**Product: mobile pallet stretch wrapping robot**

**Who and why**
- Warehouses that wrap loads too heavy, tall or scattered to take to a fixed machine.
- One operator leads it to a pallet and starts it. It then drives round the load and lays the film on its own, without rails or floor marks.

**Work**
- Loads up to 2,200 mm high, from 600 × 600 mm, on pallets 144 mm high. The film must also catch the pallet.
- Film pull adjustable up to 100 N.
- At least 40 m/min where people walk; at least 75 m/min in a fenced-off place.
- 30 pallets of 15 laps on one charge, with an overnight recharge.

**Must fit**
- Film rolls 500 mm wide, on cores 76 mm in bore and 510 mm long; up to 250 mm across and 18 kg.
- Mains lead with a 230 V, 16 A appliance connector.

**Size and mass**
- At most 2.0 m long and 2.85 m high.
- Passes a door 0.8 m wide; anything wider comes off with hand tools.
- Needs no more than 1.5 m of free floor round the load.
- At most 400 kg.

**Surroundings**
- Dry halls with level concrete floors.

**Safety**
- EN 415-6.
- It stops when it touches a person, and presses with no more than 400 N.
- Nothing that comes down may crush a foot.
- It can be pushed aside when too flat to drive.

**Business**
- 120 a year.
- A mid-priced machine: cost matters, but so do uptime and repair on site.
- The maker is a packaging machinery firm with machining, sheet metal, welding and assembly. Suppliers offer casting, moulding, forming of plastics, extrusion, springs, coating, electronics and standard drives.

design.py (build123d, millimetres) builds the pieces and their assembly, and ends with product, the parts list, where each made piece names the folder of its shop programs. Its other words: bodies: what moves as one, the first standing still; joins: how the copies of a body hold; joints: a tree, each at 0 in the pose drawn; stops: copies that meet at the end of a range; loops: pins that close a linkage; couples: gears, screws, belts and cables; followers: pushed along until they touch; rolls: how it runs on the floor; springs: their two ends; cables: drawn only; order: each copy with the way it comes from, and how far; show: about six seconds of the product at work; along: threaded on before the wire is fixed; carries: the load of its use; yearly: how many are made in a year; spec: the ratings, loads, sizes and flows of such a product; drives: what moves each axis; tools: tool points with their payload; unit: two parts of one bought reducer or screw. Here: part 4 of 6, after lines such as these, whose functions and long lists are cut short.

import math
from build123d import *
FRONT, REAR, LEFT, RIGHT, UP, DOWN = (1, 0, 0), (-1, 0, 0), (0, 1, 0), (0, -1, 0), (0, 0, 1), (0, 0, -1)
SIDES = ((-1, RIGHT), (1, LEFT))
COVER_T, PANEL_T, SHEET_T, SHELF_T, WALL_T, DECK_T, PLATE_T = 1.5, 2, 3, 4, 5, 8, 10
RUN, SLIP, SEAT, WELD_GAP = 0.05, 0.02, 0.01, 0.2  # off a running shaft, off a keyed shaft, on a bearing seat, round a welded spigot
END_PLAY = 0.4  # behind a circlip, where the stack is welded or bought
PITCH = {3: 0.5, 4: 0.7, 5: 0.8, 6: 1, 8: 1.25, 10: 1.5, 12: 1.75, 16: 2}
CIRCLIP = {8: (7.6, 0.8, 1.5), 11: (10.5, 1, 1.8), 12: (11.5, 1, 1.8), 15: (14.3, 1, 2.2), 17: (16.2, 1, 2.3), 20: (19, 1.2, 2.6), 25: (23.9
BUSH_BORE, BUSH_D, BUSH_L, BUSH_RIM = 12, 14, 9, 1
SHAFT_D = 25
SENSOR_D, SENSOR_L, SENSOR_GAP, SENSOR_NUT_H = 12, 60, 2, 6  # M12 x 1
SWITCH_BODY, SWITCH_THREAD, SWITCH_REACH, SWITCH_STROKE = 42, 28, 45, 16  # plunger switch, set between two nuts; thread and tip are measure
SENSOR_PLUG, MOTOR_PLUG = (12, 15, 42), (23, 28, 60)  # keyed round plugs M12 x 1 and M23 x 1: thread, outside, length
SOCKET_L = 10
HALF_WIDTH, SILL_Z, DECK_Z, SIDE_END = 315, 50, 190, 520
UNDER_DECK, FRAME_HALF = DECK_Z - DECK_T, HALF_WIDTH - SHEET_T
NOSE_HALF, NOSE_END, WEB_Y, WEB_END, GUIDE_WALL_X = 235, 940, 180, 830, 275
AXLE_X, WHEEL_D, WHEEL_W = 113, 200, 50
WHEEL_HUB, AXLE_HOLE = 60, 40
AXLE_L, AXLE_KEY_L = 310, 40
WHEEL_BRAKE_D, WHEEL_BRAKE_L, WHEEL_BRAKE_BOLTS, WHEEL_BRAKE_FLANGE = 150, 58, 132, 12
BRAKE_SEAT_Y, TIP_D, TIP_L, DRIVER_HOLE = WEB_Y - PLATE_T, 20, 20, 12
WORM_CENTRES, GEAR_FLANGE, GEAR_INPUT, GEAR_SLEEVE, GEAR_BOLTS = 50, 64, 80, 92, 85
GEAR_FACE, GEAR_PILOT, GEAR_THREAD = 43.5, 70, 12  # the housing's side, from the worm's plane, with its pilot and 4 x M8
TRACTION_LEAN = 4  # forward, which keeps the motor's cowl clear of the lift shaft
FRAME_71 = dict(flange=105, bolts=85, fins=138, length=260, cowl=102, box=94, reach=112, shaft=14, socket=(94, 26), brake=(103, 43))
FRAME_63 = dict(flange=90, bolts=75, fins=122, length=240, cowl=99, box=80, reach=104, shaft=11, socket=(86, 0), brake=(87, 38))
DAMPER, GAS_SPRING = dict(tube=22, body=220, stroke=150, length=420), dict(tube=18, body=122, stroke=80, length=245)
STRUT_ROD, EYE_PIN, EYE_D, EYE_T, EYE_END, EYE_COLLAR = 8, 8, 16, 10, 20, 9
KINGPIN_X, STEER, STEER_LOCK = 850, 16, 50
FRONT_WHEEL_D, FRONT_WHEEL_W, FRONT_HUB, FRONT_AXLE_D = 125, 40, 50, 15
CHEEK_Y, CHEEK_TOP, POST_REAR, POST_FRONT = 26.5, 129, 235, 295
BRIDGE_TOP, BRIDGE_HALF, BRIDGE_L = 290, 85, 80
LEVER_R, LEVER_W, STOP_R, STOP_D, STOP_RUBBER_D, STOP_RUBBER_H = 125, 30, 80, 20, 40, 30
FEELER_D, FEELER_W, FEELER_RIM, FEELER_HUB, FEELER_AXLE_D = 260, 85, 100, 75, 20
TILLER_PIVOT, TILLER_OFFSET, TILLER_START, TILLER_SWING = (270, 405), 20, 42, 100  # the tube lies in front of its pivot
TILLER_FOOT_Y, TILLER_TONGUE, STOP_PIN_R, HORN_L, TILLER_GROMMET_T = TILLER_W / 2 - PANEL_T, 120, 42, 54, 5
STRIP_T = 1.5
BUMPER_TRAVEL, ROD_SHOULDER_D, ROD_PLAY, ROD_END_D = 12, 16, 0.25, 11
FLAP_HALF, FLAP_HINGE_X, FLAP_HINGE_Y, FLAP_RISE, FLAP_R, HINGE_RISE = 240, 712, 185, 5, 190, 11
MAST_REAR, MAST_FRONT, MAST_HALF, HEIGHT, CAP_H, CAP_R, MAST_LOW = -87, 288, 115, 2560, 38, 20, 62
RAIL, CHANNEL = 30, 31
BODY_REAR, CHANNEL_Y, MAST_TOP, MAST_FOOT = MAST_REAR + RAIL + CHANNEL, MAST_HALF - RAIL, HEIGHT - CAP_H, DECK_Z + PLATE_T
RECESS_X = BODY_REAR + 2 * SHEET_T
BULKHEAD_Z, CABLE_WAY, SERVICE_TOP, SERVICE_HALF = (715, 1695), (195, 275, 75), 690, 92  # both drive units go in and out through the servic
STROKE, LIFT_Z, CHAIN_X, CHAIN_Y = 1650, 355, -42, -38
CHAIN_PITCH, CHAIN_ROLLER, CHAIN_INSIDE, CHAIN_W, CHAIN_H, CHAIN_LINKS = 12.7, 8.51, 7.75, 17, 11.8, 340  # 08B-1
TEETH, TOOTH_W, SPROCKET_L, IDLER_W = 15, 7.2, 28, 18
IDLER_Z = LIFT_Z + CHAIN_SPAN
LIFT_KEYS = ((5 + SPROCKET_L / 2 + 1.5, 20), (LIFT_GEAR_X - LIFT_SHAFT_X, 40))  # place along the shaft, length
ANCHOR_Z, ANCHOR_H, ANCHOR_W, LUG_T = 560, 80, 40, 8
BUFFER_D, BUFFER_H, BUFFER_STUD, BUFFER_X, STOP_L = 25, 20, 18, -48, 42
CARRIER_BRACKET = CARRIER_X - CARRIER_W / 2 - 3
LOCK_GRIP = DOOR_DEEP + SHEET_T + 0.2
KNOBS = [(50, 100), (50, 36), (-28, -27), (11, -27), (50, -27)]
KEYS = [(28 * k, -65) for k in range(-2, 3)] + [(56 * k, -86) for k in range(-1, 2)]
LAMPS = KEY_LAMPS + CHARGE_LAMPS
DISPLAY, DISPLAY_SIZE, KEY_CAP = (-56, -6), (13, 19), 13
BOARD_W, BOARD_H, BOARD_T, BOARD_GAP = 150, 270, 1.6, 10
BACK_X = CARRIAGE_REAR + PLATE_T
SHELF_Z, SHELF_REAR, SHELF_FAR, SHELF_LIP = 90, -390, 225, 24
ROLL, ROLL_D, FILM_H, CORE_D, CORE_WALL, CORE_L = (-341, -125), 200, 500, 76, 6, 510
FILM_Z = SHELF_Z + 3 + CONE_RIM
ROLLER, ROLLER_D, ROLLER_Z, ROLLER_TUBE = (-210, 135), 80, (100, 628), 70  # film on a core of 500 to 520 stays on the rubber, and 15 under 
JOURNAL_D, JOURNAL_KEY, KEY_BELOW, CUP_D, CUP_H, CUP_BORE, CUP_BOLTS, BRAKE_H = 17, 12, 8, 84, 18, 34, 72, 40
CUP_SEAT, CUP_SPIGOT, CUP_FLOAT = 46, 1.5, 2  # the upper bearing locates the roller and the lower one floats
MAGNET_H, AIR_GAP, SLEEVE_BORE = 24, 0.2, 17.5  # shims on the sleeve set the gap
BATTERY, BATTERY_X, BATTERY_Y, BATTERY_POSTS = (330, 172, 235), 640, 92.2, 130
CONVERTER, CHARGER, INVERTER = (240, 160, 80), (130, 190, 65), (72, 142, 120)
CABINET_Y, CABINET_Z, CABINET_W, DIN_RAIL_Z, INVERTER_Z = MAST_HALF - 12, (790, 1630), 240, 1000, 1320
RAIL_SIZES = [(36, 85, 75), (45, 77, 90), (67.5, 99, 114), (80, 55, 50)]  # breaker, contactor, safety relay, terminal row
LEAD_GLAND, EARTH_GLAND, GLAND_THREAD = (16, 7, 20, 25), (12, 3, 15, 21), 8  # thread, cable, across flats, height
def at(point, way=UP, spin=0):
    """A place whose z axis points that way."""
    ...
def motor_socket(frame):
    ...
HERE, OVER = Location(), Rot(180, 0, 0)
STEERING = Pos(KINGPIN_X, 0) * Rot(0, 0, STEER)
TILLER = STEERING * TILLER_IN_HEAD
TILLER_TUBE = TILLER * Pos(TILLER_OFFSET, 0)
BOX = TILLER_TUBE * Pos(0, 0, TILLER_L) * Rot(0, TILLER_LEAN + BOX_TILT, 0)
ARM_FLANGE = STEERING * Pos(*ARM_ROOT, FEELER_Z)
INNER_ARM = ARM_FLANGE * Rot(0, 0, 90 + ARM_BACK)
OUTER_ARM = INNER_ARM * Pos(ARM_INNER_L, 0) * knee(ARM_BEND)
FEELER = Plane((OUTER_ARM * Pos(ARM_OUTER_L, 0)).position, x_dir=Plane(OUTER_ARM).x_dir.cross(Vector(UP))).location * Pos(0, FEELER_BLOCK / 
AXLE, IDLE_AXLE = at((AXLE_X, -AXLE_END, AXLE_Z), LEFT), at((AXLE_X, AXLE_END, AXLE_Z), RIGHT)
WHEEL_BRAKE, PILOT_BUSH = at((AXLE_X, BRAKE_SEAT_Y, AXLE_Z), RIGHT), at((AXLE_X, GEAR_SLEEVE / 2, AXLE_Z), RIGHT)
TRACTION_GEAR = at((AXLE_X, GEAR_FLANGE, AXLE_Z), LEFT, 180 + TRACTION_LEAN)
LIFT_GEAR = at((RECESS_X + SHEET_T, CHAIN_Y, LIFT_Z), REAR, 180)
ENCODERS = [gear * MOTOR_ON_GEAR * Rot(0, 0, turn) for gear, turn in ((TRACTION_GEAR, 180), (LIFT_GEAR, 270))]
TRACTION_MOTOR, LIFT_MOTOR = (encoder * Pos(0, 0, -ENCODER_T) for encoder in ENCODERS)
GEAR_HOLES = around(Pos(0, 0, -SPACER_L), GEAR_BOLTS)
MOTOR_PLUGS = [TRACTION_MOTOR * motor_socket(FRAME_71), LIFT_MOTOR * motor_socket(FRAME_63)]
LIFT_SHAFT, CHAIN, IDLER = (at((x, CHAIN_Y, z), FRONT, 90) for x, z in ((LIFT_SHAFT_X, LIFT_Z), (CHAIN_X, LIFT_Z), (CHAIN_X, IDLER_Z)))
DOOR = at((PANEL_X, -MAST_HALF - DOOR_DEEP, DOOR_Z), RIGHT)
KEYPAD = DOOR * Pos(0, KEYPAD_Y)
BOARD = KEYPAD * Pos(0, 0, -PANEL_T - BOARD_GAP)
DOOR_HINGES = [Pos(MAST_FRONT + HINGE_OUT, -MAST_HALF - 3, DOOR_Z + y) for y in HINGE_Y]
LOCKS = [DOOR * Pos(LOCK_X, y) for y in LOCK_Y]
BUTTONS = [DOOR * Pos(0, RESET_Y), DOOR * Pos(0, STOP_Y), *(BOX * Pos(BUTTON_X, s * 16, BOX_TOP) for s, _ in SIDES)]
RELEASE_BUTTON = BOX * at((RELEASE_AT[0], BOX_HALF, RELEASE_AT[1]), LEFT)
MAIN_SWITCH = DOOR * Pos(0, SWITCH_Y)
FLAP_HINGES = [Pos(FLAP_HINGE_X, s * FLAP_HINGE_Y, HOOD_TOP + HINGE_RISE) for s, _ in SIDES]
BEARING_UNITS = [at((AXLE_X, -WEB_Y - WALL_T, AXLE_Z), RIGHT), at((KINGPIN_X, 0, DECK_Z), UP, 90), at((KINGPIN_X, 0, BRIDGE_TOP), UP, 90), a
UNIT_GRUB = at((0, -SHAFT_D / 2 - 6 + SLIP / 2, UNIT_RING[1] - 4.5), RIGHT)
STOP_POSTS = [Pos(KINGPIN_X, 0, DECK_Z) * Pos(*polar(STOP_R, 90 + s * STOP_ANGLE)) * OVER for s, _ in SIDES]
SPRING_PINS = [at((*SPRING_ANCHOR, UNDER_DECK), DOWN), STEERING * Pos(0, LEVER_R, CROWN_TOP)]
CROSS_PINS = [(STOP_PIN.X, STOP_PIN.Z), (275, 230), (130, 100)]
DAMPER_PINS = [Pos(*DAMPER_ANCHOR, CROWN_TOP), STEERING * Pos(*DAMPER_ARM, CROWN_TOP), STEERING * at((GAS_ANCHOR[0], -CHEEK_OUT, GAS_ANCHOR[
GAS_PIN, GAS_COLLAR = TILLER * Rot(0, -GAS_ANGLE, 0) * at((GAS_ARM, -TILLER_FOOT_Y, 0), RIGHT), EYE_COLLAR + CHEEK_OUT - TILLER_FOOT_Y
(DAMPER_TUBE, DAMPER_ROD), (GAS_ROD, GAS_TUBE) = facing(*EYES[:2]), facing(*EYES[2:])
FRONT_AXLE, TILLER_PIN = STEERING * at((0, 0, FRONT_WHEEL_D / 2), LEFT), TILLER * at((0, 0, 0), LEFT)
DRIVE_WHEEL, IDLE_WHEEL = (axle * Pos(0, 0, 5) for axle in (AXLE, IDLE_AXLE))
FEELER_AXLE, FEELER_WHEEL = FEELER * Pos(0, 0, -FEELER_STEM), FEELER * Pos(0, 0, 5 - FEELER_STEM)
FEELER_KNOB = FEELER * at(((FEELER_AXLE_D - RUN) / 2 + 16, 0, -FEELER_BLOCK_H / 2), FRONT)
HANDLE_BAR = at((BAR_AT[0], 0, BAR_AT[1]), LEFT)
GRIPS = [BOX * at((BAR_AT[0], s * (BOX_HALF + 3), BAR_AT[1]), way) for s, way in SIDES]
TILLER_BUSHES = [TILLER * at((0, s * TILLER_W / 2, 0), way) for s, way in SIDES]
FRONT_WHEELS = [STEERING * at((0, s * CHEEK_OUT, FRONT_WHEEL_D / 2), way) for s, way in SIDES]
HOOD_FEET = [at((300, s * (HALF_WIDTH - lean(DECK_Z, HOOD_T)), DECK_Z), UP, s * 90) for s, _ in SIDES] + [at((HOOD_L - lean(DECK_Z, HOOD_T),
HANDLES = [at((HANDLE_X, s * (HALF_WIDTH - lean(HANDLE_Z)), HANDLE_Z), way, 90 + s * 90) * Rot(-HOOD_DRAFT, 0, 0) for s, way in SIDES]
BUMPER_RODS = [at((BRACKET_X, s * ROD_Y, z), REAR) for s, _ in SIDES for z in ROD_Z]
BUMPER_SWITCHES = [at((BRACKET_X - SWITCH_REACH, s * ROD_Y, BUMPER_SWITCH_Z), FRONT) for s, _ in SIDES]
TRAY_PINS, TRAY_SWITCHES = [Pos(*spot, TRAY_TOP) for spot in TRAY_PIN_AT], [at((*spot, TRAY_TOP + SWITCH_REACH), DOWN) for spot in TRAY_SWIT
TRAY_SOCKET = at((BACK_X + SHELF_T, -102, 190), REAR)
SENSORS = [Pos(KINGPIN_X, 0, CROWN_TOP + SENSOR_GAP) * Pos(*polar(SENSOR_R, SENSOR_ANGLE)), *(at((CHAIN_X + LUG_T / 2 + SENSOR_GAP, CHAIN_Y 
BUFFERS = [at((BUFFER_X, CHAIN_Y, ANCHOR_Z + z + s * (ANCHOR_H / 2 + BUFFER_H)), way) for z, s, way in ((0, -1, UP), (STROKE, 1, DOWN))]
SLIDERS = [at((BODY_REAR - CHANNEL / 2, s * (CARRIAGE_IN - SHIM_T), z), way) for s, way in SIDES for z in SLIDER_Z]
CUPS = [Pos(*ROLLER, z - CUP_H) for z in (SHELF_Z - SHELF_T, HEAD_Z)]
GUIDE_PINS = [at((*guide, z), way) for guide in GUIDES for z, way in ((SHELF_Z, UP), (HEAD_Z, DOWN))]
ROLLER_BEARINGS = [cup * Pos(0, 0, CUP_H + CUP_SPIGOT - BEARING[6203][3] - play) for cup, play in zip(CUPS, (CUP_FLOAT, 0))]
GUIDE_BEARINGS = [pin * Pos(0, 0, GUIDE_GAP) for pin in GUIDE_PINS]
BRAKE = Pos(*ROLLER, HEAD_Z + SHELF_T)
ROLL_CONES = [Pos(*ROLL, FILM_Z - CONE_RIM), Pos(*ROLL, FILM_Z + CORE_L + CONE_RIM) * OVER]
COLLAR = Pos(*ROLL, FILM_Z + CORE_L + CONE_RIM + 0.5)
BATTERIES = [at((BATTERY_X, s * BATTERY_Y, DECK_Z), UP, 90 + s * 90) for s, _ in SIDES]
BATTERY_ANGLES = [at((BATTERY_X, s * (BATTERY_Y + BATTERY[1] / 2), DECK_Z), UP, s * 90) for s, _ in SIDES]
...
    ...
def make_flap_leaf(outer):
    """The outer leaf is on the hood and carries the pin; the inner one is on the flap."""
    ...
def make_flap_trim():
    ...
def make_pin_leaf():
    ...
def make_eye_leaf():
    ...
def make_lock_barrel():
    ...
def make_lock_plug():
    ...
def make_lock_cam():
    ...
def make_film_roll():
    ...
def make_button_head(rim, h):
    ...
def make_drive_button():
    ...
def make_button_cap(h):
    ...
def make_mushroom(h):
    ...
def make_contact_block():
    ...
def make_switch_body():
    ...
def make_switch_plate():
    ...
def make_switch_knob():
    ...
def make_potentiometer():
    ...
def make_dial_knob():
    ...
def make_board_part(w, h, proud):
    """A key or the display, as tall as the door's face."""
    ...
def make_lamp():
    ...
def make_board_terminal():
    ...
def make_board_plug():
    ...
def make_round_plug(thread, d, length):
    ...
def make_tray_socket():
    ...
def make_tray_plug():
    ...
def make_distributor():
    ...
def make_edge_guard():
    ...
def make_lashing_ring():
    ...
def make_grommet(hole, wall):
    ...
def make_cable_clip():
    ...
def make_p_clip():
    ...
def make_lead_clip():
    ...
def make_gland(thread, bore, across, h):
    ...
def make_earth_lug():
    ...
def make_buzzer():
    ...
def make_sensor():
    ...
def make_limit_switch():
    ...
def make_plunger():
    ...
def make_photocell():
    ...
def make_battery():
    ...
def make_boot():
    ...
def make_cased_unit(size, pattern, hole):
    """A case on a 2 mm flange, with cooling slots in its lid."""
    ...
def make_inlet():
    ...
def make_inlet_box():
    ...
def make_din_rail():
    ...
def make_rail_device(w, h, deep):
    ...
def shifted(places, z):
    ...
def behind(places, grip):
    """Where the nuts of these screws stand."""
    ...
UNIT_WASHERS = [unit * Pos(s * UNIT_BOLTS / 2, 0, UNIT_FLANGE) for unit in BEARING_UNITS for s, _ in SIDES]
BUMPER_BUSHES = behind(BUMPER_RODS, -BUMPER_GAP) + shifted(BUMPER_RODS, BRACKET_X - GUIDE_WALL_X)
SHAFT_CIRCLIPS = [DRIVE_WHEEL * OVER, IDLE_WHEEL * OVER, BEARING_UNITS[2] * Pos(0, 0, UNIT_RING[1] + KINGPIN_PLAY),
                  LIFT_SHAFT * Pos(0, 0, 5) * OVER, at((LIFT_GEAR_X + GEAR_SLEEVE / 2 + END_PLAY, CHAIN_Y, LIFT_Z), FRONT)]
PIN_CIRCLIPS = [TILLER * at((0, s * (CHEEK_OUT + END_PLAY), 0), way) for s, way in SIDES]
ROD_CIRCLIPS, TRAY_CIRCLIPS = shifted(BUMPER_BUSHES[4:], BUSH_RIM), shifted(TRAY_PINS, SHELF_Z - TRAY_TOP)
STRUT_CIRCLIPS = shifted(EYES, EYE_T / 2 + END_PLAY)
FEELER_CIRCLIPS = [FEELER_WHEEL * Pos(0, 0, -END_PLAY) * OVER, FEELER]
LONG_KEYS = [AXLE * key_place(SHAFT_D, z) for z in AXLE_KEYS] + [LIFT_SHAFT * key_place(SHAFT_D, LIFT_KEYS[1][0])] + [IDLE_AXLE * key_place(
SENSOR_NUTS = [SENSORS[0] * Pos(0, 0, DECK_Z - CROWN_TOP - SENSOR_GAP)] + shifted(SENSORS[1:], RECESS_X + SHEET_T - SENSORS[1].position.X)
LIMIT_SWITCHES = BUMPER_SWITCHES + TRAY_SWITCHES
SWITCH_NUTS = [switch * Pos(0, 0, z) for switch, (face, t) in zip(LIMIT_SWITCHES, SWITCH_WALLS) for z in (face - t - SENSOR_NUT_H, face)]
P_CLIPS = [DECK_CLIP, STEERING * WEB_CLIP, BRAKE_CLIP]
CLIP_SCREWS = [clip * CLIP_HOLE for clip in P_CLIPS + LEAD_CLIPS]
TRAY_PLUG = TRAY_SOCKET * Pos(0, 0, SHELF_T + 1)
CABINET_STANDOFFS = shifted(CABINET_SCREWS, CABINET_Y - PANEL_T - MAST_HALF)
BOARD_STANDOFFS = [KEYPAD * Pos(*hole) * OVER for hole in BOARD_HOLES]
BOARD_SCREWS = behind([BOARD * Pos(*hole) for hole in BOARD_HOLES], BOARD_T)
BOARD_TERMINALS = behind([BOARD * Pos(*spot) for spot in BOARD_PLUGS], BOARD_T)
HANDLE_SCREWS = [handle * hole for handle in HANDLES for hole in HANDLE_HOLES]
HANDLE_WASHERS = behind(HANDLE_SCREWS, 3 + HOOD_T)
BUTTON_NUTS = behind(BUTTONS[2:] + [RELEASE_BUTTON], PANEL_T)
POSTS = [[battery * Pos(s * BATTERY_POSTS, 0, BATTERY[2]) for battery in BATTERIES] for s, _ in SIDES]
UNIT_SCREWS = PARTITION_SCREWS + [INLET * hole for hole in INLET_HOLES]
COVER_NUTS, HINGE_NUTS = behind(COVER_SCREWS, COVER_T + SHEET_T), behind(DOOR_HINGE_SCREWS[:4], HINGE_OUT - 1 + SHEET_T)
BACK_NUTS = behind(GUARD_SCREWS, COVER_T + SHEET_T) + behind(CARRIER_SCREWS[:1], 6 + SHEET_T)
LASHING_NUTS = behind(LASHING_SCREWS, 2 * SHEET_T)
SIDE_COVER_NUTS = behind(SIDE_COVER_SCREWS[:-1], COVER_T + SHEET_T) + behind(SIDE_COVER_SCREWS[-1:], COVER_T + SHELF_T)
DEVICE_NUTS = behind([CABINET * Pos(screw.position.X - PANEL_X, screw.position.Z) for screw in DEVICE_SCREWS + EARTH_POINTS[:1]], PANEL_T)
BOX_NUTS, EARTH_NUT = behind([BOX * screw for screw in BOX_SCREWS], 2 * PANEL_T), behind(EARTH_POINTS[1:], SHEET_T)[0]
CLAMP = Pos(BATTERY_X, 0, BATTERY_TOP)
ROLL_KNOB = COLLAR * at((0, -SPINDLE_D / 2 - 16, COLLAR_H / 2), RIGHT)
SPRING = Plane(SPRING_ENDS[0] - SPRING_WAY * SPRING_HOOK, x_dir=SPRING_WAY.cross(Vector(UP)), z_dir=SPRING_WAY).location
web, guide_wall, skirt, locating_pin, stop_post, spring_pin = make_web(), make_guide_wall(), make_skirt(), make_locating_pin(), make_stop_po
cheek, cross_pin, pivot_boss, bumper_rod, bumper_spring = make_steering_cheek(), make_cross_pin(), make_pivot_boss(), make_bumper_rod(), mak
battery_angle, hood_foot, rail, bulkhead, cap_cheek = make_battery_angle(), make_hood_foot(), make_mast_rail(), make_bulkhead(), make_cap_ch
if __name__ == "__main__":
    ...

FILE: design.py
    slider, slider_shim, cone, guide_roller, guide_pin = make_slider(), make_slider_shim(), make_roll_cone(), make_guide_roller(), make_guide_pin()
    stop_rubber, damper_pin, gearbox_spacer, tiller_foot, tray_pin = make_stop_rubber(), make_damper_pin(), make_gearbox_spacer(), make_tiller_foot(), make_tray_pin()
    limit_switch, sensor_nut, edge_guard = make_limit_switch(), make_nut(SENSOR_D, 18, SENSOR_NUT_H), make_edge_guard()
    unit_housing, unit_ring, bush, worm_wheel, handle, grip = make_unit_housing(), make_unit_ring(), make_bush(), make_worm_wheel(), make_handle(), make_grip()
    rear_tread, front_tread = make_tread(WHEEL_D, 160, WHEEL_W, WHEEL_HUB, 12), make_tread(FRONT_WHEEL_D, 105, FRONT_WHEEL_W, FRONT_HUB, 4)
    rear_centre, front_centre = make_wheel_centre(160, WHEEL_W, WHEEL_HUB, SHAFT_D, keyed=True), make_wheel_centre(105, FRONT_WHEEL_W, FRONT_HUB, FRONT_AXLE_D)
    battery, boot, inverter, sensor = make_battery(), make_boot(), make_cased_unit(INVERTER, INVERTER_HOLES, 4), make_sensor()
    button_cap, contact_block = make_button_cap(7), make_contact_block()
    pot, dial_knob, key, lamp = make_potentiometer(), make_dial_knob(), make_board_part(KEY_CAP, KEY_CAP, 0.5), make_lamp()
    m4x6, m4x8, m5x8, m5x12 = (make_button_screw(*size) for size in ((4, 6), (4, 8), (5, 8), (5, 12)))
    m4_clinch, m5_clinch, m6_clinch, lift_stop = make_clinch_nut(4), make_clinch_nut(5), make_clinch_nut(6), make_lift_stop()
    m6x10, m6x16, m8x12, m12x35 = make_button_screw(6, 10), make_button_screw(6, 16), make_bolt(8, 12), make_bolt(12, 35)
    gear_screw, cup_screw, lock_nut, m4x16, m4_nut = make_cap_screw(8, 35), make_cap_screw(4, 16), make_lock_nut(12), make_button_screw(4, 16), make_lock_nut(4)

    assembly = Compound(children=[
        Location() * make_deck(),  # Deck-1
        Location() * make_rear_wall(),  # Rear wall-1
        *[Pos(0, s * (WEB_Y + WALL_T / 2)) * web for s, _ in SIDES],  # Web
        Location() * make_right_side(),  # Right side-1
        Location() * make_left_side(),  # Left side-1
        Pos(GUIDE_WALL_X + WALL_T, 0) * Rot(0, 0, 180) * guide_wall,  # Guide wall-1
        Pos(GUIDE_WALL_X, 0) * guide_wall,  # Guide wall-2
        Location() * make_gearbox_wall(),  # Gearbox wall-1
        WHEEL_BRAKE * make_brake_seat(),  # Brake seat-1
        Pos(KINGPIN_X, 0, BRIDGE_TOP) * make_steering_bridge(),  # Steering bridge-1
        Location() * make_partition(),  # Partition-1
        INLET_BRACKET * make_inlet_bracket(),  # Inlet bracket-1
        *[place * locating_pin for place in shifted(LOCATING_PINS, 2 - DECK_T)],  # Locating pin
        *[place * stop_post for place in shifted(STOP_POSTS, 2)],  # Stop post
        *[place * stop_rubber for place in shifted(STOP_POSTS, DECK_Z - CHEEK_TOP - 2 - STOP_RUBBER_H)],  # Stop rubber
        Location() * make_damper_lug(),  # Damper lug-1
        *[place * damper_pin for place in shifted(DAMPER_PINS, 2 - DECK_T)],  # Damper pin
        *[place * spring_pin for place in shifted(SPRING_PINS, 2 - DECK_T)],  # Spring pin
        *[place * make_grommet(20, DECK_T) for place in LOOM_HOLES],  # Deck grommet
        Location() * skirt,  # Skirt-1
        Pos(0, 0, SILL_Z + DECK_Z) * OVER * skirt,  # Skirt-2
        *[place * m5x8 for place in SKIRT_SCREWS],  # Skirt screw

        TRACTION_GEAR * make_gearbox(FRAME_71),  # Traction gearbox-1
        TRACTION_GEAR * Pos(0, 0, -GEAR_FLANGE) * Rot(0, 0, 180 - TRACTION_LEAN) * worm_wheel,  # Traction worm wheel-1
        TRACTION_MOTOR * make_motor(FRAME_71),  # Traction motor-1
        TRACTION_MOTOR * make_rotor(FRAME_71),  # Traction rotor-1
        TRACTION_MOTOR * make_motor_brake(FRAME_71),  # Traction brake-1
        ENCODERS[0] * make_encoder(FRAME_71),  # Traction encoder-1
        *[place * gearbox_spacer for place in (TRACTION_GEAR, LIFT_GEAR)],  # Gearbox spacer
        *[place * make_round_plug(*MOTOR_PLUG) for place in MOTOR_PLUGS],  # Motor plug
        *[place * gear_screw for place in TRACTION_SCREWS + LIFT_SCREWS],  # Gearbox screw
        AXLE * make_drive_axle(),  # Drive axle-1
        IDLE_AXLE * make_idle_axle(),  # Idle axle-1
        PILOT_BUSH * make_ring(TIP_D, SHAFT_D + 3 * SEAT, TIP_L),  # Pilot bush-1
        WHEEL_BRAKE * make_wheel_brake(),  # Wheel brake-1
        WHEEL_BRAKE * make_wheel_brake_disc(),  # Wheel brake disc-1
        *[place * make_cap_screw(6, 25) for place in WHEEL_BRAKE_SCREWS],  # Wheel brake screw
        *[place * make_key(SHAFT_D, AXLE_KEY_L) for place in LONG_KEYS],  # Long key
        *[place * unit_housing for place in BEARING_UNITS],  # Bearing unit
        *[place * unit_ring for place in BEARING_UNITS],  # Bearing unit ring
        *[place * UNIT_GRUB * make_set_screw(6, 6) for place in BEARING_UNITS],  # Set screw
        *[place * make_bolt(12, 40) for place in UNIT_BOLT_PLACES],  # Unit bolt
        *[place * make_ring(13, 24, 2.5) for place in UNIT_WASHERS],  # Unit washer
        *[place * lock_nut for place in shifted(UNIT_WASHERS, 2.5)],  # Unit nut
        DRIVE_WHEEL * rear_centre,  # Drive wheel-1
        DRIVE_WHEEL * rear_tread,  # Drive tread-1
        IDLE_WHEEL * rear_centre,  # Idle wheel-1
        IDLE_WHEEL * rear_tread,  # Idle tread-1
        *[place * make_circlip(SHAFT_D) for place in SHAFT_CIRCLIPS],  # Shaft circlip

        *[STEERING * Pos(0, s * (CHEEK_Y + DECK_T / 2)) * cheek for s, _ in SIDES],  # Steering cheek
        STEERING * Pos(0, 0, CHEEK_TOP) * make_steering_crown(),  # Steering crown-1
        STEERING * make_steering_web(),  # Steering web-1
        STEERING * Pos(0, 0, CHEEK_TOP + 2) * make_kingpin(),  # Kingpin-1
        *[STEERING * at((x, 0, z), LEFT) * cross_pin for x, z in CROSS_PINS],  # Cross pin
        FRONT_AXLE * make_front_axle(),  # Front axle-1
        *[place * front_centre for place in FRONT_WHEELS],  # Front wheel
        *[place * front_tread for place in FRONT_WHEELS],  # Front tread
        *[place * make_circlip(FRONT_AXLE_D) for place in shifted(FRONT_WHEELS, FRONT_HUB + END_PLAY)],  # Front circlip
        SPRING * make_steering_spring(),  # Steering spring-1
        DAMPER_TUBE * make_strut_tube(DAMPER),  # Damper tube-1
        DAMPER_ROD * make_strut_rod(DAMPER),  # Damper rod-1
        *[place * make_circlip(EYE_PIN) for place in STRUT_CIRCLIPS],  # Strut circlip
        SENSORS[0] * sensor,  # Steering sensor-1
        *[place * make_p_clip() for place in P_CLIPS],  # P clip
        *[place * m4x6 for place in CLIP_SCREWS],  # Clip screw
        ARM_FLANGE * make_arm_flange(),  # Arm flange-1
        INNER_ARM * make_inner_feeler_arm(),  # Inner feeler arm-1
        OUTER_ARM * make_outer_feeler_arm(),  # Outer feeler arm-1
        FEELER * make_feeler_block(),  # Feeler block-1
        *[STEERING * place * make_bolt(8, 16) for place in ARM_BOLTS],  # Arm bolt
        FEELER_AXLE * make_feeler_axle(),  # Feeler axle-1
        FEELER_KNOB * make_star_knob(40, 8, 16),  # Feeler knob-1
        FEELER_WHEEL * make_wheel_centre(FEELER_RIM, 45, FEELER_HUB, FEELER_AXLE_D),  # Feeler wheel-1
        FEELER_WHEEL * make_feeler_tyre(),  # Feeler tyre-1
        *[place * make_circlip(FEELER_AXLE_D) for place in FEELER_CIRCLIPS],  # Feeler circlip

        TILLER_TUBE * make_tiller_tube(),  # Tiller tube-1
        *[TILLER * Pos(0, s * (TILLER_FOOT_Y - DECK_T / 2)) * tiller_foot for s, _ in SIDES],  # Tiller foot
        TILLER_TUBE * Pos(0, 0, TILLER_START) * make_tiller_grommet(),  # Tiller grommet-1
        GAS_PIN * Pos(0, 0, 2 - DECK_T) * make_gas_spring_pin(),  # Gas spring pin-1
        GAS_TUBE * make_strut_tube(GAS_SPRING),  # Gas spring tube-1
        GAS_ROD * make_strut_rod(GAS_SPRING),  # Gas spring rod-1
        TILLER_PIN * make_tiller_pin(),  # Tiller pin-1
        *[place * pivot_boss for place in TILLER_BUSHES],  # Pivot boss
        *[place * bush for place in TILLER_BUSHES],  # Tiller bush
        *[place * make_circlip(BUSH_BORE) for place in PIN_CIRCLIPS],  # Pin circlip
        BOX * make_button_box(),  # Button box-1
        BOX * make_button_cover(),  # Button cover-1
        *[BOX * place * m4x8 for place in BOX_SCREWS],  # Box screw
        *[place * m4_clinch for place in BOX_NUTS],  # Box nut
        BOX * HANDLE_BAR * make_handle_bar(),  # Handle bar-1
        *[place * grip for place in GRIPS],  # Grip
        *[place * make_drive_button() for place in BUTTONS[2:]],  # Drive button
        *[place * button_cap for place in BUTTONS[2:]],  # Drive button cap
        RELEASE_BUTTON * make_drive_button(),  # Release button-1
        RELEASE_BUTTON * button_cap,  # Release button cap-1
        *[place * Rot(0, 0, 90) * make_nut(22, 25, 3) for place in BUTTON_NUTS],  # Button nut

        Location() * make_bumper_strip(),  # Bumper strip-1
        Location() * make_bumper_rubber(),  # Bumper rubber-1
        Location() * make_edge_contact(),  # Edge contact-1
        Location() * make_right_bumper_bracket(),  # Right bumper bracket-1
        Location() * make_left_bumper_bracket(),  # Left bumper bracket-1
        *[place * m6x16 for place in STRIP_SCREWS],  # Strip screw
        *[place * make_lock_nut(6) for place in behind(STRIP_SCREWS, SHELF_T + STRIP_T)],  # Strip nut
        *[place * bumper_rod for place in BUMPER_RODS],  # Bumper rod
        *[place * make_button_screw(8, 16) for place in ROD_SCREWS],  # Rod screw
        *[place * bumper_spring for place in BUMPER_RODS],  # Bumper spring
        *[place * bush for place in BUMPER_BUSHES],  # Bumper bush
        *[place * make_circlip(ROD_END_D) for place in ROD_CIRCLIPS],  # Rod circlip
        *[place * limit_switch for place in BUMPER_SWITCHES],  # Bumper switch
        *[place * make_plunger() for place in LIMIT_SWITCHES],  # Switch plunger
        *[place * sensor_nut for place in SWITCH_NUTS],  # Switch nut

        Location() * make_hood(),  # Hood-1
        make_hinge_rail(),  # Hinge rail-1
        *[place * hood_foot for place in HOOD_FEET],  # Hood foot
        HOOD_SCREW * make_ring(5.3, 15, 1.2),  # Hood washer-1
        HOOD_SCREW * Pos(0, 0, 1.2) * m5x12,  # Hood screw-1
        *[place * handle for place in HANDLES],  # Handle
        *[place * m4x16 for place in HANDLE_SCREWS],  # Handle screw
        *[place * make_ring(4.3, 9, 0.8) for place in HANDLE_WASHERS],  # Handle washer
        *[place * m4_nut for place in shifted(HANDLE_WASHERS, 0.8)],  # Handle nut
        Location() * make_flap(),  # Flap-1
        Pos(0, 3 - FLAP_HALF) * mirrored(make_flap_trim()),  # Right flap trim-1
        Pos(0, FLAP_HALF - 3) * make_flap_trim(),  # Left flap trim-1
        *[place * make_flap_leaf(True) for place in FLAP_HINGES],  # Hood leaf
        *[place * make_flap_leaf(False) for place in FLAP_HINGES],  # Flap leaf
        *[place * m5x12 for place in HOOD_LEAF_SCREWS],  # Hood leaf screw
        *[place * m5x8 for place in FLAP_LEAF_SCREWS],  # Flap leaf screw

        Location() * make_mast_back(),  # Mast back-1
        Location() * make_right_mast_wall(),  # Right mast wall-1
        Location() * make_left_mast_wall(),  # Left mast wall-1
        *[Pos(MAST_REAR + RAIL / 2, s * (MAST_HALF - RAIL / 2), MAST_LOW) * rail for s, _ in SIDES],  # Mast rail
        Location() * make_mast_foot(),  # Mast foot-1
        *[Pos(0, 0, z) * bulkhead for z in BULKHEAD_Z],  # Bulkhead
        *[Pos(0, 0, z) * edge_guard for z in BULKHEAD_Z],  # Edge guard
        Location() * make_mast_apron(),  # Mast apron-1
        Location() * make_hood_lug(),  # Hood lug-1
        Pos(0, 0, MAST_TOP) * make_mast_cap(),  # Mast cap-1
        *[Pos(0, s * (MAST_HALF - SHEET_T / 2), MAST_TOP) * cap_cheek for s, _ in SIDES],  # Cap cheek
        TENSION_SCREW * make_tension_lug(),  # Tension lug-1
        *[place * m12x35 for place in MAST_BOLTS],  # Mast bolt
        *[place * make_nut(12, 19, 10) for place in behind(MAST_BOLTS, PLATE_T + DECK_T)],  # Mast nut
        Location() * make_mast_cover(),  # Mast cover-1
        *[place * make_ring(6.4, 18, 1.6) for place in COVER_SCREWS],  # Cover washer
        *[place * m6x10 for place in shifted(COVER_SCREWS, 1.6)],  # Cover screw
        *[place * m6_clinch for place in COVER_NUTS],  # Cover nut
        *[place * m6_clinch for place in BACK_NUTS],  # Back nut
        *[place * make_lashing_ring() for place in LASHING_RINGS],  # Lashing ring
        *[place * m6x10 for place in LASHING_SCREWS],  # Lashing screw
        *[place * m6_clinch for place in LASHING_NUTS],  # Lashing nut
        *[place * m4_clinch for place in HINGE_NUTS],  # Hinge nut
        BUZZER * make_buzzer(),  # Buzzer-1
        BUZZER * Pos(0, 0, -SHEET_T) * OVER * make_nut(22, 27, 6),  # Buzzer nut-1
        PACK_SOCKET * make_button_head(29, 7),  # Pack socket-1
        PACK_SOCKET * button_cap,  # Pack cap-1
        PACK_SOCKET * Pos(0, 0, -SHEET_T) * OVER * make_nut(22, 27, 6),  # Pack nut-1

        LIFT_GEAR * make_gearbox(FRAME_63),  # Lift gearbox-1
        LIFT_SHAFT * Pos(0, 0, LIFT_KEYS[1][0]) * worm_wheel,  # Lift worm wheel-1
        LIFT_MOTOR * make_motor(FRAME_63),  # Lift motor-1
        LIFT_MOTOR * make_rotor(FRAME_63),  # Lift rotor-1
        LIFT_MOTOR * make_motor_brake(FRAME_63),  # Lift brake-1
        ENCODERS[1] * make_encoder(FRAME_63),  # Lift encoder-1
        LIFT_SHAFT * make_lift_shaft(),  # Lift shaft-1
        LIFT_SHAFT * key_place(SHAFT_D, LIFT_KEYS[0][0]) * make_key(SHAFT_D, LIFT_KEYS[0][1]),  # Sprocket key-1
        LIFT_SHAFT * Pos(0, 0, 5) * make_sprocket(),  # Sprocket-1
        CHAIN * make_chain(),  # Chain-1
        IDLER * make_idler(),  # Idler-1
        IDLER * Pos(0, 0, -IDLER_W / 2) * make_ring(16.2, 24, IDLER_W),  # Idler ring-1
        at((RECESS_X, CHAIN_Y, IDLER_Z), REAR) * make_idler_spacer(),  # Idler spacer-1
        IDLER * Pos(0, 0, -IDLER_W / 2) * OVER * make_bolt(16, 60),  # Idler bolt-1
        Pos(RECESS_X + SHEET_T, CHAIN_Y, IDLER_Z) * make_tension_block(),  # Tension block-1
        TENSION_SCREW * make_bolt(8, 40),  # Tension bolt-1
        Location() * make_sprocket_guard(),  # Sprocket guard-1
        *[place * m6x10 for place in GUARD_SCREWS],  # Guard screw
        *[place * lift_stop for place in BUFFERS],  # Lift stop
        *[place * make_buffer() for place in BUFFERS],  # Buffer

        *[place * make_lock_nut(6) for place in behind(BUFFERS, SHEET_T)],  # Buffer nut
        *[place * sensor for place in SENSORS[1:]],  # Sensor
        *[place * sensor_nut for place in SENSOR_NUTS],  # Sensor nut
        *[place * make_grommet(14, SHEET_T) for place in GROMMETS],  # Grommet
        Location() * make_carrier_strand(),  # Cable carrier-1
        Location() * make_carrier_end(),  # Carrier end-1
        CARRIER_SCREWS[0] * m6x16,  # Carrier screw-1
        CARRIER_SCREWS[1] * make_bolt(6, 80),  # Carrier bolt-1

        Location() * make_carriage_back(),  # Carriage back-1
        Location() * make_right_carriage_cheek(),  # Right carriage cheek-1
        Location() * make_left_carriage_cheek(),  # Left carriage cheek-1
        Location() * make_head_beam(),  # Head beam-1
        Location() * make_shelf(),  # Shelf-1
        Location() * make_shelf_doubler(),  # Shelf doubler-1
        Location() * make_photocell_shade(),  # Photocell shade-1
        Pos(BACK_X + SHELF_T, CHAIN_Y, ANCHOR_Z) * make_chain_anchor(),  # Chain anchor-1
        CARRIER_SCREWS[1] * Pos(0, 0, -SHELF_T) * OVER * make_carrier_post(),  # Carrier post-1
        Location() * make_chain_lug(),  # Chain lug-1
        *[place * make_bolt(8, 110) for place in ANCHOR_BOLTS],  # Anchor bolt
        *[place * slider for place in SLIDERS],  # Slider
        *[place * slider_shim for place in SLIDERS],  # Slider shim
        *[place * make_button_screw(6, 20) for place in SLIDER_SCREWS],  # Slider screw
        Location() * make_right_side_cover(),  # Right side cover-1
        Location() * make_left_side_cover(),  # Left side cover-1
        *[place * m5x8 for place in SIDE_COVER_SCREWS],  # Side cover screw
        *[place * m5_clinch for place in SIDE_COVER_NUTS],  # Side cover nut
        *[place * make_hole_plug() for place in PLUGS],  # Hole plug
        PHOTOCELL * make_photocell(),  # Photocell-1
        *[place * make_button_screw(4, 12) for place in PHOTOCELL_SCREWS],  # Photocell screw
        Location() * make_head_plate(),  # Head plate-1
        *[place * m8x12 for place in HEAD_BOLTS],  # Head bolt
        Location() * make_brake_housing(),  # Brake housing-1
        *[place * m4x6 for place in HOUSING_SCREWS],  # Housing screw
        Location() * make_trip_tray(),  # Trip tray-1
        *[place * tray_pin for place in TRAY_PINS],  # Tray pin
        *[place * m6x10 for place in TRAY_SCREWS],  # Tray screw
        *[place * make_circlip(ROD_END_D) for place in TRAY_CIRCLIPS],  # Tray circlip
        *[place * limit_switch for place in TRAY_SWITCHES],  # Tray switch
        TRAY_SOCKET * make_tray_socket(),  # Tray socket-1
        TRAY_PLUG * make_tray_plug(),  # Tray plug-1

        Pos(*ROLLER, ROLLER_Z[0]) * make_roller_tube(),  # Roller tube-1
        Pos(*ROLLER, ROLLER_Z[0]) * make_roller_rubber(),  # Roller rubber-1
        Pos(*ROLLER, ROLLER_Z[0] + 8) * OVER * make_lower_journal(),  # Lower journal-1
        Pos(*ROLLER, ROLLER_Z[1] - 8) * make_upper_journal(),  # Upper journal-1
        CUPS[0] * make_floating_cup(),  # Floating cup-1
        CUPS[1] * make_bearing_cup(),  # Bearing cup-1
        *[place * make_outer_ring(6203) for place in ROLLER_BEARINGS],  # Roller bearing
        *[place * make_inner_ring(6203) for place in ROLLER_BEARINGS],  # Roller bearing ring
        *[place * cup_screw for place in CUP_SCREWS + BRAKE_SCREWS],  # Cup screw
        BRAKE * make_brake_magnet(),  # Brake magnet-1
        BRAKE * make_brake_armature(),  # Brake armature-1
        BRAKE * Pos(0, 0, CUP_SPIGOT - SHELF_T) * make_brake_sleeve(),  # Brake sleeve-1
        BRAKE * Pos(0, 0, MAGNET_H) * make_ring(JOURNAL_D, 24, AIR_GAP),  # Brake shim-1
        BRAKE * key_place(JOURNAL_D, BRAKE_H - KEY_BELOW) * make_key(JOURNAL_D, JOURNAL_KEY),  # Brake key-1
        BRAKE * Pos(0, 0, BRAKE_H + END_PLAY) * make_circlip(JOURNAL_D),  # Brake circlip-1
        *[place * guide_roller for place in GUIDE_BEARINGS[::2]],  # Guide roller
        *[place * guide_pin for place in GUIDE_PINS],  # Guide pin
        *[place * make_outer_ring(6001) for place in GUIDE_BEARINGS],  # Guide bearing
        *[place * make_inner_ring(6001) for place in GUIDE_BEARINGS],  # Guide bearing ring
        *[place * m6x16 for place in GUIDE_SCREWS],  # Guide screw
        Pos(*ROLL, SHELF_Z) * make_spindle(),  # Spindle-1
        SPINDLE_BOLT * make_bolt(12, 30),  # Spindle bolt-1
        Pos(*ROLL, SHELF_Z) * make_ring(21, 37, 3),  # Spindle washer-1
        *[place * cone for place in ROLL_CONES],  # Roll cone
        Pos(*ROLL, FILM_Z) * make_film_roll(),  # Film roll-1
        COLLAR * make_roll_collar(),  # Roll collar-1
        ROLL_KNOB * make_star_knob(32, 6, 16),  # Collar knob-1

        DOOR * make_door(),  # Door-1
        *[place * make_pin_leaf() for place in DOOR_HINGES],  # Pin leaf
        *[place * make_eye_leaf() for place in DOOR_HINGES],  # Eye leaf
        *[place * make_button_screw(4, 12) for place in DOOR_HINGE_SCREWS[:4]],  # Pin leaf screw
        *[place * m4x6 for place in DOOR_HINGE_SCREWS[4:]],  # Eye leaf screw
        *[place * make_lock_barrel() for place in LOCKS],  # Lock barrel
        *[place * make_lock_plug() for place in LOCKS],  # Lock plug
        *[place * make_nut(19, 22, 4) for place in behind(LOCKS, PANEL_T)],  # Lock nut
        *[place * make_lock_cam() for place in LOCKS],  # Lock cam
        *[place * make_pan_screw(4, 6, 10, 2.5) for place in behind(LOCKS, LOCK_GRIP + 2)],  # Cam screw
        BUTTONS[0] * make_button_head(29, 7),  # Reset button-1
        BUTTONS[0] * button_cap,  # Reset button cap-1
        BUTTONS[1] * make_button_head(56, 12),  # Stop button-1
        BUTTONS[1] * make_mushroom(12),  # Stop mushroom-1
        *[place * contact_block for place in BUTTONS[:2]],  # Contact block
        MAIN_SWITCH * make_switch_body(),  # Main switch-1
        MAIN_SWITCH * make_switch_plate(),  # Switch plate-1
        MAIN_SWITCH * make_switch_knob(),  # Switch knob-1
        *[MAIN_SWITCH * hole * m4x16 for hole in SWITCH_HOLES],  # Switch screw
        KEYPAD * make_keypad_face(),  # Keypad face-1
        *[place * make_ring(3, 4.2, PANEL_T + BOARD_GAP) for place in BOARD_STANDOFFS],  # Board standoff
        BOARD * Pos(0, 0, -BOARD_T) * make_control_board(),  # Control board-1
        *[place * make_pan_screw(3, 6, 5.6, 2.4) for place in BOARD_SCREWS],  # Board screw
        *[BOARD * Pos(*spot) * pot for spot in KNOBS],  # Potentiometer
        *[KEYPAD * Pos(*spot) * dial_knob for spot in KNOBS],  # Dial knob
        *[BOARD * Pos(*spot) * key for spot in KEYS],  # Key
        *[BOARD * Pos(*spot) * lamp for spot in LAMPS],  # Lamp
        BOARD * Pos(*DISPLAY) * make_board_part(*DISPLAY_SIZE, 0),  # Display-1
        *[place * make_board_terminal() for place in BOARD_TERMINALS],  # Board terminal
        *[place * make_board_plug() for place in BOARD_TERMINALS],  # Board plug
        *[place * make_cable_clip() for place in (*CABLE_CLIPS, CARRIAGE_CLIP, SHELF_CLIP)],  # Cable clip

        *[place * make_ring(6, 8.7, MAST_HALF - CABINET_Y) for place in CABINET_STANDOFFS],  # Cabinet standoff
        CABINET * make_cabinet_plate(),  # Cabinet plate-1
        *[place * m6x10 for place in CABINET_SCREWS],  # Cabinet screw
        *[place * inverter for place in INVERTERS],  # Inverter
        DIN_RAIL * make_din_rail(),  # Device rail-1
        *[place * m4x8 for place in DEVICE_SCREWS],  # Device screw
        *[place * m4_clinch for place in DEVICE_NUTS],  # Device nut
        EARTH_NUT * m4_clinch,  # Earth nut-1
        *[place * make_ring(4.3, 8, 0.5) for place in EARTH_POINTS],  # Earth washer
        *[place * make_earth_lug() for place in shifted(EARTH_POINTS, 0.5)],  # Earth lug
        *[place * m4x8 for place in shifted(EARTH_POINTS, 1.3)],  # Earth screw
        RAIL_DEVICES[0] * make_rail_device(*RAIL_SIZES[0]),  # Breaker-1
        RAIL_DEVICES[1] * make_rail_device(*RAIL_SIZES[1]),  # Contactor-1
        RAIL_DEVICES[2] * make_rail_device(*RAIL_SIZES[2]),  # Safety relay-1
        RAIL_DEVICES[3] * make_rail_device(*RAIL_SIZES[3]),  # Terminal row-1
        CONVERTER_AT * make_cased_unit(CONVERTER, CONVERTER_HOLES, 5),  # Converter-1
        CHARGER_AT * make_cased_unit(CHARGER, CHARGER_HOLES, 5),  # Charger-1
        FUSE_AT * make_cased_unit((36, 88, 36), FUSE_HOLES, 5),  # Fuse-1
        INLET * make_inlet(),  # Mains inlet-1
        INLET_BOX * make_inlet_box(),  # Inlet box-1
        GLANDS[0] * make_gland(*LEAD_GLAND),  # Lead gland-1
        GLANDS[1] * make_gland(*EARTH_GLAND),  # Earth gland-1
        *[place * make_grommet(14, SHEET_T) for place in LEAD_GROMMETS],  # Lead grommet
        *[place * make_lead_clip() for place in LEAD_CLIPS],  # Lead clip
        DISTRIBUTOR_AT * make_distributor(),  # Distributor-1
        *[place * make_cap_screw(4, 25) for place in DISTRIBUTOR_SCREWS],  # Distributor screw
        *[place * make_round_plug(*SENSOR_PLUG) for place in CHASSIS_PLUGS],  # Chassis plug
        *[place * m5x12 for place in UNIT_SCREWS],  # Unit screw
        *[place * make_lock_nut(5) for place in behind(PARTITION_SCREWS, 2 + SHEET_T)],  # Partition nut
        *[place * battery for place in BATTERIES],  # Battery
        *[place * boot for place in POSTS[0]],  # Minus boot
        *[place * boot for place in POSTS[1]],  # Plus boot
        *[place * battery_angle for place in BATTERY_ANGLES],  # Battery angle
        *[place * m8x12 for place in ANGLE_BOLTS],  # Angle bolt
        CLAMP * make_battery_clamp(),  # Battery clamp-1
        Pos(BATTERY_X, 0, UNDER_DECK + 260) * make_set_screw(8, 272),  # Clamp rod-1
        *[place * make_lock_nut(8) for place in (CLAMP * Pos(0, 0, SHEET_T), at((BATTERY_X, 0, UNDER_DECK), DOWN))],  # Clamp nut
    ])


# ---------------------------------------------------------------- product

ORANGE, BLUE, BLACK, ZINC, RUBBER, PLASTIC = "#d2641e paint", "#3442a8 paint", "#26262a paint", "zinc steel", "black rubber", "black plastic"
S235, S355, DC01, C45, ALUMINIUM, ACETAL = "mild steel S235", "structural steel S355", "steel DC01", "steel C45", "aluminium 6061-T6", "acetal (POM)"
TRACTION_UNIT = "worm gearbox 050, 10:1, with three-phase motor 71B4 0.37 kW 230 V, two-track flange encoder 24 V, and spring brake 8 N m 24 V 25 W with monitoring switch"
LIFT_UNIT = "worm gearbox 050, 60:1, with three-phase motor 63B4 0.18 kW 230 V, two-track flange encoder 24 V, and spring brake 4 N m 24 V 20 W with monitoring switch"
WHEEL_BRAKE_UNIT = "spring brake 50 N m, 24 V 40 W, bore 25 with keyway, with monitoring switch and lead"
REAR_WHEEL = "drive wheel 200 x 50, bore 25 with keyway, elastic rubber on cast iron"
SAFETY_EDGE = "pressure-sensitive safety edge 120 x 28 with 8k2 end resistor, cut to length"
LIMIT_SWITCH = f"plunger limit switch, panel mount M12, stroke {SWITCH_STROKE}, 2 NC positive opening, 24 V 3 A, with lead"
STEERING_DAMPER = "oil damper with eyes 8/22, stroke 150, length 420, 2.5 N per mm/s outward"
TILLER_SPRING = "gas spring with eyes 8/18, stroke 80, length 245, 350 N, damped outward"
DRIVE_BUTTON = "push button 22 mm, black, with two NO contacts for 24 V 3 A in its barrel"


def xyz(place):
    return list(place.position)


def axis(place, sign=1):
    return [round(sign * v, 6) + 0 for v in Plane(place).z_dir]


def one(*names):
    return [f"{name}-1" for name in names]


def many(name, *numbers):
    """Copies 1 to n, or the first to the last of two numbers."""
    return [f"{name}-{k}" for k in range(numbers[0] if len(numbers) > 1 else 1, numbers[-1] + 1)]


def made(material, finish, *names):
    return {name: {"folder": name.lower().replace(" ", "_"), "material": material, "finish": finish} for name in names}


def standard(size, *names):
    return {name: {"bought": size, "finish": "bright steel" if size.startswith("BEARING") else ZINC} for name in names}


def bought(what, material, finish, grams, **more):
    return {"bought": what, "material": material, "finish": finish, "grams": grams, **more}


def threads(d, places, depth, start=0, male=False, pitch=None):
    """Threads that run from each place, the way that a screw goes in."""
    return [{"male": male, "d": d, "pitch": pitch or PITCH[d], "from": xyz(place * Pos(0, 0, -start)), "to": xyz(place * Pos(0, 0, -start - depth))} for place in places]


def plug_threads(size, places, male=False):
    return threads(size[0], [place * OVER for place in places], SOCKET_L, male=male, pitch=1)


def joined(how, first, *others):
    return [[first, other, how] for other in others]


def paired(how, firsts, others):
    return [[first, other, how] for first, other in zip(firsts, others)]


def put(copies, way, travel):
    return {"put": [copies] if isinstance(copies, str) else copies, "from": list(way), "travel": travel}


def fit(name, places, travel=30, first=1, sign=1):
    """The steps for copies that each come in along their own axis."""
    ways = {}
    for k, place in enumerate(places):
        ways.setdefault(tuple(axis(place, sign)), []).append(f"{name}-{first + k}")
    return [put(copies, way, travel) for way, copies in ways.items()]


def led(copies, *moves):
    return {"put": copies, "path": [list(move) for move in moves]}


def group(name, *steps):
    return {"group": name, "steps": list(steps)}


def hinge(name, on, place, moves=None, **more):
    return {"name": name, "type": "hinge", "on": on, "moves": moves or name, "at": xyz(place), "axis": axis(place), **more}


def slide(name, on, place, travel, moves=None, **more):
    return {**hinge(name, on, place, moves, **more), "type": "slide", "range": [0, travel]}


def strut(name, on, place):
    """The tube swings on its pin, and the rod slides in it."""
    return [hinge(f"{name} tube", on, place), {**hinge(f"{name} rod", f"{name} tube", place * at((0, 0, 0), FRONT)), "type": "slide"}]


def circlip(d, **more):
    floor, t, width = CIRCLIP[d]
    return bought(f"shaft circlip DIN 471 {d} x {t}", "spring steel", "blackened steel", round(0.025 * (floor + width) * width * t, 1), **more)


PIECES = {
    **made(S235, ORANGE, "Deck", "Rear wall", "Web", "Right side", "Left side", "Guide wall", "Gearbox wall", "Brake seat", "Steering bridge", "Partition", "Inlet bracket", "Locating pin",
           "Stop post", "Spring pin", "Skirt", "Steering cheek", "Steering web", "Steering crown", "Cross pin", "Arm flange", "Inner feeler arm", "Outer feeler arm", "Feeler block",
           "Tiller tube", "Pivot boss", "Handle bar", "Right bumper bracket", "Left bumper bracket", "Carriage back", "Right carriage cheek", "Left carriage cheek", "Head beam", "Shelf",
           "Shelf doubler", "Photocell shade", "Carrier post", "Damper lug", "Tiller foot"),
    **made("aluminium 5052-H32", ORANGE, "Flap", "Trip tray"),
    **made(S355, ORANGE, "Kingpin", "Damper pin", "Gas spring pin"),
    **made(DC01, ORANGE, "Button box", "Button cover", "Right side cover", "Left side cover", "Door"),
    **made("ABS V0", "#3442a8 plastic", "Hood"),
    **made("aluminium 5052-H32", "aluminium", "Hinge rail", "Hood foot"),
    **made(S235, BLUE, "Mast back", "Right mast wall", "Left mast wall", "Mast rail", "Mast foot", "Bulkhead", "Cap cheek", "Tension lug", "Lift stop", "Hood lug"),
    **made(DC01, BLUE, "Mast cap", "Mast cover", "Sprocket guard", "Mast apron"),
    **made(S235, BLACK, "Head plate"),
    **made("spring steel", BLACK, "Bumper strip"),
    **made(DC01, BLACK, "Brake housing"),
    **made(S235, ZINC, "Battery angle", "Battery clamp", "Idler spacer", "Tension block", "Roller tube", "Lower journal", "Upper journal", "Guide pin", "Chain anchor", "Tray pin", "Brake sleeve"),
    **made(S355, ZINC, "Chain lug"),
    **made(C45, ZINC, "Drive axle", "Idle axle", "Front axle", "Tiller pin", "Feeler axle", "Bumper rod", "Lift shaft", "Spindle"),
    **made("galvanised steel DX51D", ZINC, "Cabinet plate", "Slider shim"),
    **made("spring steel", ZINC, "Steering spring", "Bumper spring"),
    **made(ALUMINIUM, "aluminium", "Roll collar", "Bearing cup", "Floating cup", "Guide roller", "Gearbox spacer"),
    **made(ACETAL, "#dcdad2 plastic", "Slider", "Roll cone"),
    **made("rubber", RUBBER, "Roller rubber", "Stop rubber", "Tiller grommet"),
    **made("PET", "#e6e2e6 plastic", "Keypad face"),
    **made("FR4", "green", "Control board"),

    # Screws in tapped holes go in with medium thread locker
    **standard("ISO7045 M3x6", "Board screw"),
    **standard("ISO7380 M4x6", "Eye leaf screw", "Housing screw", "Clip screw"),
    **standard("ISO7380 M4x8", "Box screw", "Device screw", "Earth screw"),
    **standard("ISO7380 M4x12", "Photocell screw", "Pin leaf screw"),
    **standard("ISO7380 M4x16", "Switch screw", "Handle screw"),
    **standard("ISO7380 M5x8", "Flap leaf screw", "Side cover screw", "Skirt screw"),
    **standard("ISO7380 M5x12", "Hood leaf screw", "Unit screw", "Hood screw"),
    **standard("ISO7380 M6x10", "Cover screw", "Cabinet screw", "Guard screw", "Tray screw", "Lashing screw"),
    **standard("ISO7380 M6x16", "Strip screw", "Guide screw", "Carrier screw"),
    **standard("ISO7380 M6x20", "Slider screw"),
    **standard("ISO7380 M8x16", "Rod screw"),
    **standard("ISO4762 M4x16", "Cup screw"),
    **standard("ISO4762 M4x25", "Distributor screw"),
    **standard("ISO4762 M6x25", "Wheel brake screw"),
    **standard("ISO4762 M8x35", "Gearbox screw"),
    **standard("ISO4026 M6x6", "Set screw"),
    **standard("ISO4017 M6x80", "Carrier bolt"),
    **standard("ISO4017 M8x12", "Head bolt", "Angle bolt"),
    **standard("ISO4017 M8x16", "Arm bolt"),
    **standard("ISO4017 M8x40", "Tension bolt"),
    **standard("ISO4017 M8x110", "Anchor bolt"),
    **standard("ISO4017 M12x30", "Spindle bolt"),
    **standard("ISO4017 M12x35", "Mast bolt"),
    **standard("ISO4017 M12x40", "Unit bolt"),
    **standard("ISO4017 M16x60", "Idler bolt"),
    **standard("ROD M8x272", "Clamp rod"),
    **standard("CLINCH M4", "Box nut", "Hinge nut", "Device nut", "Earth nut"),
    **standard("CLINCH M5", "Side cover nut"),
    **standard("CLINCH M6", "Cover nut", "Back nut", "Lashing nut"),
    **standard("ISO10511 M4", "Handle nut"),
    **standard("ISO7040 M5", "Partition nut"),
    **standard("ISO7040 M6", "Strip nut", "Buffer nut"),
    **standard("ISO7040 M8", "Clamp nut"),
    **standard("ISO7040 M12", "Unit nut"),
    **standard("ISO4035 M12x1", "Sensor nut", "Switch nut"),
    **standard("ISO7089 M4", "Handle washer"),
    **standard("ISO7089 M12", "Unit washer"),
    **standard("ISO7089 M20", "Spindle washer"),
    **standard("STANDOFF M3x12", "Board standoff"),
    **standard("STANDOFF M6x12", "Cabinet standoff"),
    **standard("BEARING 6203", "Roller bearing", "Roller bearing ring"),
    **standard("BEARING 6001", "Guide bearing", "Guide bearing ring"),
    "Mast nut": bought("hexagon weld nut DIN 929 M12", S235, ORANGE, 14, threads=threads(12, [OVER], 10)),
    "Brake shim": bought(f"shim ring DIN 988 17 x 24 x {AIR_GAP}", "steel", "bright steel", 0.4),
    "Hood washer": bought("large washer ISO 7093 M5", "steel", ZINC, 1.5),
    "Cover washer": bought("large washer ISO 7093 M6", "steel", ZINC, 2.8),
    **{name: circlip(d, flexible=True) for name, d in (("Shaft circlip", SHAFT_D), ("Brake circlip", JOURNAL_D), ("Front circlip", FRONT_AXLE_D), ("Pin circlip", BUSH_BORE),
                                                           ("Rod circlip", ROD_END_D), ("Tray circlip", ROD_END_D), ("Strut circlip", EYE_PIN))},
    "Feeler circlip": circlip(FEELER_AXLE_D),
    "Long key": bought("parallel key DIN6885 A 8 x 7 x 40", C45, "bright steel", 17),
    "Sprocket key": bought("parallel key DIN6885 A 8 x 7 x 20", C45, "bright steel", 8),
    "Brake key": bought("parallel key DIN6885 A 5 x 5 x 12", C45, "bright steel", 2),
    **dict.fromkeys(("Tiller bush", "Bumper bush"), bought("flanged plain bush 12 x 14 x 9, flange 20, plastic", "PA6", "dark grey plastic", 0.8)),
    "Pilot bush": bought("sintered bronze bush 20 x 25 x 20, oiled", "sintered bronze", "bronze", 23),
    "Bearing unit": bought("oval flanged bearing unit UCFL205", "cast iron", "green paint", 535),
    "Bearing unit ring": bought("oval flanged bearing unit UCFL205", "bearing steel 100Cr6", "bright steel", 86, threads=threads(6, [UNIT_GRUB], 4.3, 1.7)),

    "Traction gearbox": bought(TRACTION_UNIT, "aluminium A380", "grey paint", 2400, threads=threads(8, GEAR_HOLES, GEAR_THREAD)),
    "Traction worm wheel": bought(TRACTION_UNIT, "phosphor bronze", "bronze", 1100),
    "Traction motor": bought(TRACTION_UNIT, "aluminium A380", "grey paint", 4300, threads=plug_threads(MOTOR_PLUG, [motor_socket(FRAME_71)], male=True)),
    "Traction rotor": bought(TRACTION_UNIT, "steel", "bright steel", 2000),
    "Traction brake": bought(TRACTION_UNIT, "steel", ZINC, 1500),
    "Traction encoder": bought(TRACTION_UNIT, "aluminium", "aluminium", 170),
    "Lift gearbox": bought(LIFT_UNIT, "aluminium A380", "grey paint", 2400, threads=threads(8, GEAR_HOLES, GEAR_THREAD)),
    "Lift worm wheel": bought(LIFT_UNIT, "phosphor bronze", "bronze", 1100),
    "Lift motor": bought(LIFT_UNIT, "aluminium A380", "grey paint", 3200, threads=plug_threads(MOTOR_PLUG, [motor_socket(FRAME_63)], male=True)),
    "Lift rotor": bought(LIFT_UNIT, "steel", "bright steel", 1500),
    "Lift brake": bought(LIFT_UNIT, "steel", ZINC, 900),
    "Lift encoder": bought(LIFT_UNIT, "aluminium", "aluminium", 130),
    "Wheel brake": bought(WHEEL_BRAKE_UNIT, "steel", ZINC, 4300, threads=threads(6, WHEEL_BRAKE_HOLES, WHEEL_BRAKE_FLANGE)),
    "Wheel brake disc": bought(WHEEL_BRAKE_UNIT, "steel", "steel", 650),
    **dict.fromkeys(("Drive wheel", "Idle wheel"), bought(REAR_WHEEL, "cast iron", BLACK, 2250)),
    **dict.fromkeys(("Drive tread", "Idle tread"), bought(REAR_WHEEL, "rubber", RUBBER, 680)),
    "Front wheel": bought("polyurethane wheel 125 x 40, bore 15, ball-bearing, cast iron, 400 kg", "cast iron", BLACK, 1195),
    "Front tread": bought("polyurethane wheel 125 x 40, bore 15, ball-bearing, cast iron, 400 kg", "polyurethane", RUBBER, 173),
    "Feeler wheel": bought("pneumatic wheel 3.00-4, 260 x 85, bore 20, ball-bearing", "steel", "grey paint", 1056),
    "Feeler tyre": bought("pneumatic wheel 3.00-4, 260 x 85, bore 20, ball-bearing", "rubber", RUBBER, 1080),
    "Sprocket": bought("keyed chain wheel for 08B-1, 15 teeth, bore 25", C45, "steel", 303),
    "Idler": bought("idler sprocket 08B-1, 15 teeth, on a sealed ball bearing, bore 16", C45, "steel", 140),
    "Idler ring": bought("idler sprocket 08B-1, 15 teeth, on a sealed ball bearing, bore 16", "bearing steel 100Cr6", "bright steel", 35),
    "Chain": bought(f"roller chain 08B-1, {CHAIN_LINKS} pitches", "steel", "grey steel", 2985),
    "Buffer": bought("rubber buffer 25 x 20, stud M6 x 18", "rubber", RUBBER, 22, threads=threads(6, [HERE], BUFFER_STUD, male=True)),
    "Damper tube": bought(STEERING_DAMPER, S235, BLACK, 290),
    "Damper rod": bought(STEERING_DAMPER, C45, "chrome", 105),
    "Gas spring tube": bought(TILLER_SPRING, S235, BLACK, 105),
    "Gas spring rod": bought(TILLER_SPRING, C45, "chrome", 62),
    "Brake magnet": bought("electromagnetic brake 5 N m, 24 V 11 W, bore 17", "steel", ZINC, 480),
    "Brake armature": bought("electromagnetic brake 5 N m, 24 V 11 W, bore 17", "steel", "steel", 160),
    "Cable carrier": bought("cable carrier 36 x 18, R28, 46 links, with end brackets", "PA6", PLASTIC, 320),
    "Carrier end": bought("cable carrier 36 x 18, R28, 46 links, with end brackets", "PA6", PLASTIC, 28, threads=threads(6, CARRIER_SCREWS[1:], 12, CARRIER_BRACKET - BACK_X)),

    "Feeler knob": bought("star knob 40, M8x16 stud, DIN 6336", "PA6-GF30", PLASTIC, 29, threads=threads(8, [HERE], 16, male=True)),
    "Collar knob": bought("star knob 32, M6x16 stud, DIN 6336", "PA6-GF30", PLASTIC, 16, threads=threads(6, [HERE], 16, male=True)),
    "Hole plug": bought("hole plug 16 mm, head 20", "PA6", "white plastic", 1),
    "Deck grommet": bought("grommet for a 20 mm hole in 8 mm plate", "rubber", RUBBER, 2.5),
    **dict.fromkeys(("Grommet", "Lead grommet"), bought("grommet for a 14 mm hole in 3 mm sheet", "rubber", RUBBER, 1)),
    "Lead clip": bought("one-screw stand-off cable clamp for 7 mm, 20 high", "PA6", PLASTIC, 2),
    **{name: bought(f"cable gland M{thread} x 1.5 with strain relief, for {bore} mm", "PA6", "light grey plastic", grams, threads=threads(thread, [HERE], GLAND_THREAD, male=True, pitch=1.5))
       for name, (thread, bore, _, _), grams in (("Lead gland", LEAD_GLAND, 6), ("Earth gland", EARTH_GLAND, 3.5))},
